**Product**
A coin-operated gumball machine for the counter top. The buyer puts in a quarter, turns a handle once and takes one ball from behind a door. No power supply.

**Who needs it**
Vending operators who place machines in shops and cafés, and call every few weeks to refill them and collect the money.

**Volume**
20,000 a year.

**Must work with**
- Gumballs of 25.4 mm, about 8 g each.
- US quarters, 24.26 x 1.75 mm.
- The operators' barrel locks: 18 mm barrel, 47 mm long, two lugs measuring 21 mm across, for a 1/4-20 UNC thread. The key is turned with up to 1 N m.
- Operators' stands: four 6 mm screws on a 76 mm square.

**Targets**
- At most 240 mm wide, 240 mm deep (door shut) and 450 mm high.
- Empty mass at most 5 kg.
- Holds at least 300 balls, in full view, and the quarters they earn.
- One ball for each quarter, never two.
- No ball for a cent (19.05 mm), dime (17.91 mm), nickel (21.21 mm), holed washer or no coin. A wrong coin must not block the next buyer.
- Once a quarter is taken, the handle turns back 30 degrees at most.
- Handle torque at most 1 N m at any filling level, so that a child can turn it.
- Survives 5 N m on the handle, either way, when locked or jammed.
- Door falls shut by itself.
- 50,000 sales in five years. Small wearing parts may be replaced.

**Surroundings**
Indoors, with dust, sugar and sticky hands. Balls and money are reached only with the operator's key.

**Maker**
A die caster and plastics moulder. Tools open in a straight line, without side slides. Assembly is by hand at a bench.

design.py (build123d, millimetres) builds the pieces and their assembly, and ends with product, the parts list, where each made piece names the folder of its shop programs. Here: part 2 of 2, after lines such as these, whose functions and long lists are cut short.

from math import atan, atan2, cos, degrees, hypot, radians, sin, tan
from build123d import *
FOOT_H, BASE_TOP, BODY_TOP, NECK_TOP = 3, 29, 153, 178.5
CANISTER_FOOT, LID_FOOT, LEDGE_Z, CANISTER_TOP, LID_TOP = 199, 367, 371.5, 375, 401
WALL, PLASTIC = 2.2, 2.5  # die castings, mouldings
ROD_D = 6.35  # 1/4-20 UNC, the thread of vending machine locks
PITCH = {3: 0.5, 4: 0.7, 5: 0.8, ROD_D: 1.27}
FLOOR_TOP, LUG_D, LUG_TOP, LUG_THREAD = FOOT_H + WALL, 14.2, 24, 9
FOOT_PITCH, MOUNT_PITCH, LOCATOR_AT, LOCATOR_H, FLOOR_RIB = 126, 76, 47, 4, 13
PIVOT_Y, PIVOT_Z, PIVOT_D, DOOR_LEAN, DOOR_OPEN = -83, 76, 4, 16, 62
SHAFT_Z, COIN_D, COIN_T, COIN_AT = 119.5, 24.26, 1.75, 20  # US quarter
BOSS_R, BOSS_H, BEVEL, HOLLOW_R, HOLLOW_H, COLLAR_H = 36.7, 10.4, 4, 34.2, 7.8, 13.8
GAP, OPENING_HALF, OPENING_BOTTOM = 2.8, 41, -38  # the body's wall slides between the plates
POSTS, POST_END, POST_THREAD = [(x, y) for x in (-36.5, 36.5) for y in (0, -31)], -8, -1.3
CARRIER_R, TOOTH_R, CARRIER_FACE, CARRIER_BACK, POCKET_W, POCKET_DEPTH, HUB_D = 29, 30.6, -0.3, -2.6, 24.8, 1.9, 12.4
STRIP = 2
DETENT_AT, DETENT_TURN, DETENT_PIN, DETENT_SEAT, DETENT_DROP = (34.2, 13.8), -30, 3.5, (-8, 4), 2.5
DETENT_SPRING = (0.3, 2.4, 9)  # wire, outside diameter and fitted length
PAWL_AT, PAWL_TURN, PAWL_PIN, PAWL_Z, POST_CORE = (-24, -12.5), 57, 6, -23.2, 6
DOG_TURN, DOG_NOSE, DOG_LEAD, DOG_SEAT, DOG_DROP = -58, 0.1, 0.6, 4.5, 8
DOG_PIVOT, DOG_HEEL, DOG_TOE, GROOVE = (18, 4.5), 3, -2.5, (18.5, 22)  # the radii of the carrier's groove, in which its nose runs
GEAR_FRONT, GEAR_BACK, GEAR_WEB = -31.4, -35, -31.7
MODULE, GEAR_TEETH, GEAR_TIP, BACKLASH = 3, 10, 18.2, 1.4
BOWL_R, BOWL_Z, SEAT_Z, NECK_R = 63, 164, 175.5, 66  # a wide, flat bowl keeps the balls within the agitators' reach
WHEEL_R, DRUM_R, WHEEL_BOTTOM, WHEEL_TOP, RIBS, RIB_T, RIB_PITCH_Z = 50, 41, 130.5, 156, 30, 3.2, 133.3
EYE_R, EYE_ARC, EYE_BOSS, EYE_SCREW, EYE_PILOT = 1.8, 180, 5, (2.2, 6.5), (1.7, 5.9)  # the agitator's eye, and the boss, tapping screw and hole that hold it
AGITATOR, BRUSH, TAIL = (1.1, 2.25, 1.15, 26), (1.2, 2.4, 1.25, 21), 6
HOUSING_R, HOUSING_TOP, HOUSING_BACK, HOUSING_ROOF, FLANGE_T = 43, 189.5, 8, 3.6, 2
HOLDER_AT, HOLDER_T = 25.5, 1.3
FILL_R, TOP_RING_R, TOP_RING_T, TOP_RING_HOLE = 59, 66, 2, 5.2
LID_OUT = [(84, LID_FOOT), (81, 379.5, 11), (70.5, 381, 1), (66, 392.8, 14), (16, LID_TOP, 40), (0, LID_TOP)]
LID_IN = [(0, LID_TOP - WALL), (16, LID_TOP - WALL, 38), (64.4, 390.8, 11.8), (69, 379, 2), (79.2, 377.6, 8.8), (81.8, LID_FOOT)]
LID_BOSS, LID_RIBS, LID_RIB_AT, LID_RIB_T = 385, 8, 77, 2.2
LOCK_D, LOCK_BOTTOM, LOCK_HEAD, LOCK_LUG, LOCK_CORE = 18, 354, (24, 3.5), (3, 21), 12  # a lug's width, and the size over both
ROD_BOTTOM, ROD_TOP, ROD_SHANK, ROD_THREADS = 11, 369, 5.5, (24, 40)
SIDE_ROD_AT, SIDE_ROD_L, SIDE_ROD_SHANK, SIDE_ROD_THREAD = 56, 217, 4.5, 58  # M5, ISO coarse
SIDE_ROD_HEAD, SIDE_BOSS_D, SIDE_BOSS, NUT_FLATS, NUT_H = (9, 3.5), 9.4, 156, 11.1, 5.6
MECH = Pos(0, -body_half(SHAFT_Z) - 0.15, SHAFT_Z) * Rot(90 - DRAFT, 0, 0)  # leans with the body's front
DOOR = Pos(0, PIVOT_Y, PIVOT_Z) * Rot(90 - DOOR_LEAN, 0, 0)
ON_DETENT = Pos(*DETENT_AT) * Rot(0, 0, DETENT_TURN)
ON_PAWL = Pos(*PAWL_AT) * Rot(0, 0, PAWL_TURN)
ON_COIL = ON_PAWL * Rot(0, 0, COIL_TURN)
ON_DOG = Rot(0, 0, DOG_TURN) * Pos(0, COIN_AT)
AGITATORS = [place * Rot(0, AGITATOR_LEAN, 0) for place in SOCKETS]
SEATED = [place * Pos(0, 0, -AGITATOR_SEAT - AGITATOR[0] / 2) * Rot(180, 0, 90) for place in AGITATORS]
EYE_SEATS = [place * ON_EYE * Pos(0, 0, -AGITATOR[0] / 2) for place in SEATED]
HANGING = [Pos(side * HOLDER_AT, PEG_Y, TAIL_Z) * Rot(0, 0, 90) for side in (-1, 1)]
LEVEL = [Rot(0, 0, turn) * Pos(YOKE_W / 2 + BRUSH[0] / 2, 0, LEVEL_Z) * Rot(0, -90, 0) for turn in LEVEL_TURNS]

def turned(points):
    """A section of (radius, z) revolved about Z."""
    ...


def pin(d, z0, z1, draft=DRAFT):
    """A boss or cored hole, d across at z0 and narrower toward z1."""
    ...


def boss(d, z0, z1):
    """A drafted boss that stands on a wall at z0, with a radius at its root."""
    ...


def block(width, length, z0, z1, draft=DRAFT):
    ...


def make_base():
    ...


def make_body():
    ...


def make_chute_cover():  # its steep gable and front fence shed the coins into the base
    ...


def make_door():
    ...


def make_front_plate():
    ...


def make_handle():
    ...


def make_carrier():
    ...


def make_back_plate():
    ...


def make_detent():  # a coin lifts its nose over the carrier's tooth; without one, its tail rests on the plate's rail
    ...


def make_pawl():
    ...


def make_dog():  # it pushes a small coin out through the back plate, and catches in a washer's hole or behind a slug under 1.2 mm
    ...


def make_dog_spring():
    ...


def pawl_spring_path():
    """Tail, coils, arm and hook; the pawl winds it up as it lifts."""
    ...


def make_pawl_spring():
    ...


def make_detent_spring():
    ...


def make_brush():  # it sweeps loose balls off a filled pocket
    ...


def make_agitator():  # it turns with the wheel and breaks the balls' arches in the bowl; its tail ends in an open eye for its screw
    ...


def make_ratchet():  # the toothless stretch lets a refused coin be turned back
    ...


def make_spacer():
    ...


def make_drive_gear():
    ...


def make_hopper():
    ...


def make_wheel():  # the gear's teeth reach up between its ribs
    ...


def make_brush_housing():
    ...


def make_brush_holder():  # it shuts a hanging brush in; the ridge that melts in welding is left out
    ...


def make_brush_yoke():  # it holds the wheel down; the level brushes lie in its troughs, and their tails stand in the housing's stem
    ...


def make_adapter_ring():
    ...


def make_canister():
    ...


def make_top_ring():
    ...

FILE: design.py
def make_lid():
    width, over = LOCK_LUG
    with BuildPart() as ribs:
        with PolarLocations(LID_RIB_AT, LID_RIBS, 180 / LID_RIBS):
            add(block(12, LID_RIB_T, 382, LEDGE_Z + 0.5))
        with PolarLocations(35, 4, 45):  # they spread the lock's pull over the dome
            add(block(50, LID_RIB_T, LID_TOP, LID_BOSS + 5))
        add(turned([*LID_OUT, (0, LID_FOOT)]).moved(Pos(0, 0, -1)), mode=Mode.INTERSECT)
    with BuildPart() as lid:
        add(turned(LID_OUT + LID_IN))
        add(ribs)
        add(boss(LOCK_D + 5.6, LID_TOP - WALL, LID_BOSS))
        add(block(width + 5.4, over + 5.6, LID_TOP - 1, LID_BOSS))
        add(pin(LOCK_D + 1.2, LID_TOP, LID_BOSS, 1.5), mode=Mode.SUBTRACT)
        add(block(width + 1, over + 1.2, LID_TOP, LID_BOSS, 1), mode=Mode.SUBTRACT)  # keyways for the lock's lugs
    return lid.part


def make_centre_rod():
    low, high = ROD_THREADS
    length, r, crest = ROD_TOP - ROD_BOTTOM, ROD_SHANK / 2, ROD_D / 2
    return turned([(0, 0), (crest, 0), (crest, low), (r, low), (r, length - high), (crest, length - high), (crest, length), (0, length)])


def make_side_rod():  # done up finger-tight only: the canister's top springs under its head
    (d, h), r, thread = SIDE_ROD_HEAD, SIDE_ROD_SHANK / 2, SIDE_ROD_THREAD - SIDE_ROD_L
    with BuildPart() as rod:
        add(turned([(0, h), (d / 2, h, 1), (d / 2, 0), (2.5, 0), (2.5, -3), (r, -4), (r, thread), (2.5, thread), (2.5, -SIDE_ROD_L), (0, -SIDE_ROD_L)]))
        with Locations((0, 0, h)):
            Box(d + 1, 1.2, 3, mode=Mode.SUBTRACT)
    return rod.part


def make_lock_shell():  # its lugs keep it from turning in the lid
    (d, h), r = LOCK_HEAD, LOCK_D / 2
    with BuildPart() as shell:
        add(turned([(0, LID_TOP + h), (d / 2, LID_TOP + h, 2), (d / 2, LID_TOP), (r, LID_TOP), (r, LOCK_BOTTOM, 1), (0, LOCK_BOTTOM)]))
        add(block(*LOCK_LUG, LID_TOP, LOCK_BOTTOM + 3, 0))
        add(lock_core(0.05), mode=Mode.SUBTRACT)
    return shell.part


def lock_core(play):
    """The core with the collar that draws the shell down, or with play its room."""
    r, top = LOCK_CORE / 2 + play, LID_TOP + LOCK_HEAD[1]
    return turned([(0, LOCK_BOTTOM), (r, LOCK_BOTTOM), (r, LID_BOSS - play), (r + 1.5, LID_BOSS - play), (r + 1.5, LID_TOP + play), (r, LID_TOP + play), (r, top), (0, top)])


def make_lock_core():  # only the operator's key frees it in the shell, and screws it on the rod
    with BuildPart() as core:
        add(lock_core(0))
        add(pin(ROD_D, LOCK_BOTTOM, ROD_TOP + 4, 0), mode=Mode.SUBTRACT)
        with Locations((0, 0, LID_TOP)):
            Box(8, 2, 20, mode=Mode.SUBTRACT)
    return core.part


def make_screw(d, length):  # ISO 7045, or ISO 7049 for the 2.2 tapping screw
    head, high = {2.2: (4.2, 1.8), 3: (5.6, 2.4), 4: (8, 3.1)}[d]
    with BuildPart() as screw:
        add(turned([(0, high), (head / 2, high, high / 2), (head / 2, 0), (d / 2, 0), (d / 2, -length), (0, -length)]))
        with Locations((0, 0, high)), PolarLocations(0, 2, angular_range=180):
            Box(d, d / 5, high, mode=Mode.SUBTRACT)
    return screw.part


def make_nut():  # ASME B18.2.2, 1/4-20
    with BuildPart() as nut:
        with BuildSketch():
            RegularPolygon(NUT_FLATS / 2, 6, major_radius=False)
            Circle(ROD_D / 2, mode=Mode.SUBTRACT)
        extrude(amount=NUT_H)
    return nut.part


def make_washer():  # ISO 7093 M3
    return turned([(1.6, 0), (4.5, 0), (4.5, 0.8), (1.6, 0.8)])


def make_foot():
    return pin(12, 0, -FOOT_H, 17.5)


def make_coin():  # the buyer's US quarter
    return pin(COIN_D, 0, COIN_T, 0)


if __name__ == "__main__":
    from_behind = Rot(180, 0, 0)
    screw, foot, holder, brush, agitator, side_rod = make_screw(3, 8), make_foot(), make_brush_holder(), make_brush(), make_agitator(), make_side_rod()

    assembly = Compound(children=[
        make_base(),  # Base-1
        *[Pos(0, 0, FOOT_H) * place * foot for place in GridLocations(FOOT_PITCH, FOOT_PITCH, 2, 2)],  # Foot
        Pos(0, 0, ROD_BOTTOM) * make_centre_rod(),  # Centre rod-1
        Pos(0, 0, LUG_TOP) * make_nut(),  # Jam nut-1
        make_body(),  # Body-1
        make_chute_cover(),  # Chute cover-1
        DOOR * make_door(),  # Door-1
        MECH * make_front_plate(),  # Front plate-1
        MECH * make_handle(),  # Handle-1
        MECH * make_carrier(),  # Coin carrier-1
        MECH * Pos(0, COIN_AT, CARRIER_BACK + POCKET_DEPTH - COIN_T) * make_coin(),  # Coin-1
        MECH * ON_DETENT * Pos(0, 0, CARRIER_BACK) * make_detent(),  # Detent-1
        MECH * ON_DETENT * Pos(*DETENT_SEAT, -GAP / 2) * Rot(-90, 0, 0) * make_detent_spring(),  # Detent spring-1
        MECH * make_back_plate(),  # Back plate-1
        *[MECH * Pos(x, y, POST_END - WALL) * from_behind * screw for x, y in POSTS],  # Screw
        MECH * ON_DOG * Pos(0, STRIP / 2) * Rot(90, 0, 0) * make_dog(),  # Washer dog-1
        MECH * ON_DOG * Pos(0, 0, DOG_SEAT) * make_dog_spring(),  # Dog spring-1
        MECH * make_ratchet(),  # Ratchet wheel-1
        MECH * ON_COIL * make_pawl_spring(),  # Pawl spring-1
        MECH * ON_PAWL * Pos(0, 0, PAWL_Z) * make_pawl(),  # Pawl-1
        MECH * ON_PAWL * Pos(0, 0, PAWL_Z - 1) * make_washer(),  # Washer-1
        MECH * ON_PAWL * Pos(0, 0, PAWL_Z - 1) * from_behind * screw,  # Screw-5
        MECH * make_spacer(),  # Spacer-1
        MECH * make_drive_gear(),  # Drive gear-1
        MECH * Pos(0, 0, GEAR_WEB) * from_behind * make_screw(4, 10),  # Gear screw-1
        make_hopper(),  # Hopper-1
        make_wheel(),  # Wheel-1
        *[place * agitator for place in SEATED],  # Agitator
        *[place * Pos(0, 0, AGITATOR[0]) * make_screw(*EYE_SCREW) for place in EYE_SEATS],  # Agitator screw
        make_brush_housing(),  # Brush housing-1
        *[place * brush for place in HANGING + LEVEL],  # Brush
        make_brush_yoke(),  # Brush yoke-1
        *[Pos(side * HOLDER_AT, 0, HOUSING_TOP - HOLDER_T) * holder for side in (-1, 1)],  # Brush holder
        make_adapter_ring(),  # Adapter ring-1
        make_canister(),  # Canister-1
        Pos(0, 0, CANISTER_TOP) * make_top_ring(),  # Top ring-1
        *[Pos(side * SIDE_ROD_AT, 0, CANISTER_TOP + TOP_RING_T) * side_rod for side in (-1, 1)],  # Side rod
        make_lid(),  # Lid-1
        make_lock_shell(),  # Lock shell-1
        make_lock_core(),  # Lock core-1
    ])

    def at(x=0, y=0, z=0, on=Pos()):
        """A point of the coin mechanism."""
        return list((MECH * on * Pos(x, y, z)).position)

    def made(folder, material, finish, **more):
        return {"folder": folder, "material": material, "finish": finish, **more}

    def thread(male, d, z0, z1, x=0, y=0):
        return {"male": male, "d": d, "pitch": PITCH[d], "from": [x, y, z0], "to": [x, y, z1]}

    def put(*copies, way=(0, 0, 1), travel=60):
        return {"put": list(copies), "from": list(way), "travel": travel}

    front, rear, up, down = MECH.z_axis.direction, -MECH.z_axis.direction, MECH.y_axis.direction, (0, 0, -1)
    path, rod_l, lock_l = pawl_spring_path(), ROD_TOP - ROD_BOTTOM, LID_TOP - LOCK_BOTTOM
    lock = {"bought": "screw-down barrel lock 18 x 47 with lugs, for a 1/4-20 rod", "material": "zinc", "finish": "chrome"}
    product = {
        "name": "Gumball vending machine",
        "yearly": 20000,
        "pieces": {
            "Base": made("base", "zinc", "chrome", threads=[thread(False, ROD_D, LUG_TOP, LUG_THREAD)]),
            "Body": made("body", "ABS", "#f2d410 plastic"),
            "Chute cover": made("chute_cover", "PP", "white plastic"),
            "Door": made("door", "zinc", "chrome"),
            "Front plate": made("front_plate", "zinc", "chrome"),
            "Handle": made("handle", "zinc", "chrome"),
            "Coin carrier": made("carrier", "zinc", "zinc"),
            "Detent": made("detent", "steel C45", "zinc steel"),
            "Detent spring": made("detent_spring", "spring steel", "steel"),
            "Back plate": made("back_plate", "zinc", "zinc"),
            "Washer dog": made("dog", "steel C45", "zinc steel"),
            "Dog spring": made("dog_spring", "spring steel", "steel"),
            "Ratchet wheel": made("ratchet", "zinc", "zinc"),
            "Pawl": made("pawl", "steel C45", "zinc steel"),
            "Pawl spring": made("pawl_spring", "spring steel", "steel"),
            "Spacer": made("spacer", "zinc", "zinc"),
            "Drive gear": made("drive_gear", "zinc", "zinc"),
            "Hopper": made("hopper", "zinc", "chrome", threads=[thread(False, 5, SEAT_Z, SIDE_BOSS, side * SIDE_ROD_AT) for side in (-1, 1)]),
            "Wheel": made("wheel", "PA6-GF30", "white plastic"),
            "Brush housing": made("brush_housing", "ABS", "black plastic"),
            "Brush holder": made("brush_holder", "ABS", "black plastic"),
            "Brush yoke": made("brush_yoke", "ABS", "black plastic"),
            "Brush": made("brush", "stainless spring steel 301", "stainless steel"),
            "Agitator": made("agitator", "stainless spring steel 301", "stainless steel"),
            "Adapter ring": made("adapter_ring", "zinc", "chrome"),
            "Canister": made("canister", "PC", "clear"),
            "Top ring": made("top_ring", "aluminium 5052-H32", "aluminium"),
            "Side rod": made("side_rod", "cold-heading steel C10C", "yellow zinc steel", threads=[thread(True, 5, SIDE_ROD_THREAD - SIDE_ROD_L, -SIDE_ROD_L)]),
            "Centre rod": made("centre_rod", "cold-heading steel C10C", "zinc steel", threads=[thread(True, ROD_D, 0, ROD_THREADS[0]), thread(True, ROD_D, rod_l - ROD_THREADS[1], rod_l)]),
            "Lid": made("lid", "zinc", "chrome"),
            "Lock shell": {**lock, "grams": 45},
            "Lock core": {**lock, "grams": 35, "threads": [thread(False, ROD_D, LOCK_BOTTOM, ROD_TOP + 4)]},
            "Coin": {"bought": "25-cent coin 24.26 x 1.75", "material": "nickel silver", "finish": "nickel", "grams": 5.7},
            "Screw": {"bought": "ISO7045 M3x8"},  # bought with a thread-locking patch
            "Gear screw": {"bought": "ISO7045 M4x10"},  # bought with a thread-locking patch
            "Agitator screw": {"bought": "TAPPING 2.2x6.5", "finish": "stainless steel"},
            "Washer": {"bought": "large washer ISO 7093, 3.2 x 9 x 0.8", "material": "steel", "finish": "zinc steel", "grams": 0.35},
            "Jam nut": {"bought": "hexagon nut 1/4-20 UNC", "material": "steel", "finish": "zinc steel", "grams": 3.3, "threads": [thread(False, ROD_D, 0, NUT_H)]},
            "Foot": {"bought": "FOOT 12x3"},
        },
        "bodies": {
            "frame": ["Base-1"],
            "handle": ["Handle-1", "Coin carrier-1", "Ratchet wheel-1", "Spacer-1", "Drive gear-1", "Gear screw-1"],
            "wheel": ["Wheel-1", *[f"{name}-{n}" for name in ("Agitator", "Agitator screw") for n in (1, 2, 3)]], "lock": ["Lock shell-1"], "key": ["Lock core-1"],
            "coin": ["Coin-1"], "door": ["Door-1"], "detent": ["Detent-1"], "pawl": ["Pawl-1"], "dog": ["Washer dog-1"],
        },
        "joins": [
            *[[f"Foot-{n}", "Base-1", "glue"] for n in (1, 2, 3, 4)],  # self-adhesive
            *[[copy, "Brush housing-1", "weld"] for copy in ("Brush holder-1", "Brush holder-2", "Brush yoke-1")],  # ultrasonic
            *[[f"Agitator-{n}", "Wheel-1", "press"] for n in (1, 2, 3)],
            ["Lid-1", "Canister-1", "rests"],  # the lock clamps it there, and it lies loose only when unlocked
        ],
        "joints": [
            # The handle passes 58 degrees only with a coin, and can't be turned back once past 107
            {"name": "handle", "type": "hinge", "on": "frame", "moves": "handle", "at": at(), "axis": list(rear)},
            {"name": "coin", "type": "slide", "on": "handle", "moves": "coin", "at": at(0, COIN_AT), "axis": list(up), "range": [0, 26], "comes_out": True},
            {"name": "wheel", "type": "hinge", "on": "frame", "moves": "wheel", "at": [0, 0, WHEEL_BOTTOM], "axis": [0, 0, 1]},
            {"name": "door", "type": "hinge", "on": "frame", "moves": "door", "at": [0, PIVOT_Y, PIVOT_Z], "axis": [-1, 0, 0], "range": [0, DOOR_OPEN], "holds_by": "hand"},
            # Ends of the catches' ranges that have no stop lie just beyond their working travel
            {"name": "detent", "type": "hinge", "on": "frame", "moves": "detent", "at": at(on=ON_DETENT), "axis": list(rear), "range": [-DETENT_DROP, 10]},
            {"name": "pawl", "type": "hinge", "on": "frame", "moves": "pawl", "at": at(z=PAWL_Z, on=ON_PAWL), "axis": list(front), "range": [-1, 10]},
            {"name": "dog", "type": "hinge", "on": "frame", "moves": "dog", "at": at(DOG_PIVOT[0], 0, DOG_PIVOT[1], ON_DOG), "axis": list((MECH * ON_DOG).y_axis.direction), "range": [-DOG_DROP, 1.5]},
            {"name": "lock", "type": "slide", "on": "frame", "moves": "lock", "at": [0, 0, LID_TOP], "axis": [0, 0, 1], "range": [0, lock_l], "comes_out": True},
            {"name": "key", "type": "hinge", "on": "lock", "moves": "key", "at": [0, 0, LID_TOP], "axis": [0, 0, 1],
             "range": [0, 360 * lock_l / PITCH[ROD_D]], "holds_by": ["Lock core-1", "Lock shell-1"]},
        ],
        "stops": [
            {"joint": "door", "at": 0, "between": ["Door-1", "Body-1"]},
            {"joint": "door", "at": DOOR_OPEN, "between": ["Door-1", "Front plate-1"]},
            {"joint": "lock", "at": 0, "between": ["Lock shell-1", "Lid-1"]},
            {"joint": "detent", "at": -DETENT_DROP, "between": ["Detent-1", "Front plate-1"]},
            {"joint": "coin", "at": 0, "between": ["Coin-1", "Coin carrier-1"]},
        ],
        "couples": [
            {"follows": "wheel", "drive": "handle", "ratio": GEAR_TEETH / RIBS, "between": ["Wheel-1", "Drive gear-1"]},
            {"follows": "lock", "drive": "key", "ratio": PITCH[ROD_D] / 360, "between": ["Centre rod-1", "Lock core-1"]},
        ],
        "followers": [
            {"joint": "detent", "between": ["Detent-1", "Coin carrier-1", "Coin-1"], "toward": -1},
            {"joint": "pawl", "between": ["Pawl-1", "Ratchet wheel-1"], "toward": -1},
            {"joint": "dog", "between": ["Washer dog-1", "Coin carrier-1", "Coin-1"], "toward": -1},
        ],
        "springs": [
            {"copy": "Detent spring-1", "from": ["detent", at(*DETENT_SEAT, -GAP / 2, ON_DETENT)], "to": ["frame", at(DETENT_SEAT[0], DETENT_SEAT[1] + DETENT_SPRING[2], -GAP / 2, ON_DETENT)]},
            {"copy": "Dog spring-1", "from": ["dog", at(0, 0, DOG_SEAT, ON_DOG)], "to": ["frame", at(0, 0, HOLLOW_H, ON_DOG)]},
            {"copy": "Pawl spring-1", "from": ["frame", at(*(path @ 0), ON_COIL)], "to": ["pawl", at(*(path @ 1), ON_COIL)]},
        ],
        "order": [
            {"group": "mechanism", "steps": [
                {"put": ["Front plate-1"]}, put("Handle-1", way=front),
                *[put(*copies, way=rear) for copies in (
                    ["Dog spring-1"], ["Washer dog-1"], ["Coin carrier-1"], ["Detent-1"], ["Detent spring-1"], ["Back plate-1"], ["Screw-1", "Screw-2", "Screw-3", "Screw-4"],
                    ["Spacer-1"], ["Ratchet wheel-1"], ["Pawl spring-1"], ["Pawl-1"], ["Washer-1"], ["Screw-5"], ["Drive gear-1"], ["Gear screw-1"])]]},
            {"group": "yoke", "steps": [{"put": ["Brush yoke-1"]}, *[put(f"Brush-{n}", way=-place.z_axis.direction, travel=20) for n, place in enumerate(LEVEL, 3)]]},
            {"group": "brushes", "steps": [
                {"put": ["Brush housing-1"]}, put("Brush-1", "Brush-2"), put("Brush holder-1", "Brush holder-2"), put("@yoke", way=down)]},
            {"group": "wheel", "steps": [
                {"put": ["Wheel-1"]},  # each coil is pressed in with its eye turned down, then twisted until the eye lies on its boss
                *[{**put(f"Agitator-{n}", way=-place.z_axis.direction, travel=50), "turn": {"at": list(place.position), "axis": list(place.z_axis.direction), "angle": 45}}
                  for n, place in enumerate(AGITATORS, 1)],
                put("Agitator screw-1", "Agitator screw-2", "Agitator screw-3", way=down)]},
            {"group": "head", "steps": [
                {"put": ["Hopper-1"]}, put("@wheel"), put("@brushes"), put("Adapter ring-1"), put("Canister-1"), put("Top ring-1"), put("Side rod-1", "Side rod-2", travel=230)]},
            {"group": "rod", "steps": [{"put": ["Centre rod-1"]}, put("Jam nut-1", way=down, travel=30)]},  # the nut runs up the lower thread, and is tightened on the lug afterwards
            {"put": ["Base-1"]}, put("Foot-1", "Foot-2", "Foot-3", "Foot-4", way=down), put("@rod"),
            put("Body-1", travel=350), put("Chute cover-1", way=up, travel=120), put("Door-1", travel=310), put("@mechanism", way=up, travel=100),
            put("@head", travel=250), put("Lid-1"), put("Lock shell-1", "Lock core-1"), put("Coin-1", way=up, travel=30),
        ],
        "show": [
            {"move": {"coin": 26}, "seconds": 0.4}, {"move": {"coin": 0}, "seconds": 0.8},
            {"move": {"handle": 360}, "seconds": 2.8}, {"move": {"door": DOOR_OPEN}, "seconds": 1.2}, {"move": {"door": 0}, "seconds": 0.8},
        ],
        "spec": {"size": [204, None, 406], "grams": 4000,
                 "work": [{"drive": "handle", "by": "hand", "out": "wheel", "travel": 120, "newtons": 1000}],  # N mm at the wheel
                 "loads": [{"joint": "handle", "newton_metres": 5}],  # a hand forcing the locked handle
                 "mates": [["Centre rod-1", "1/4-20"]]},
    }
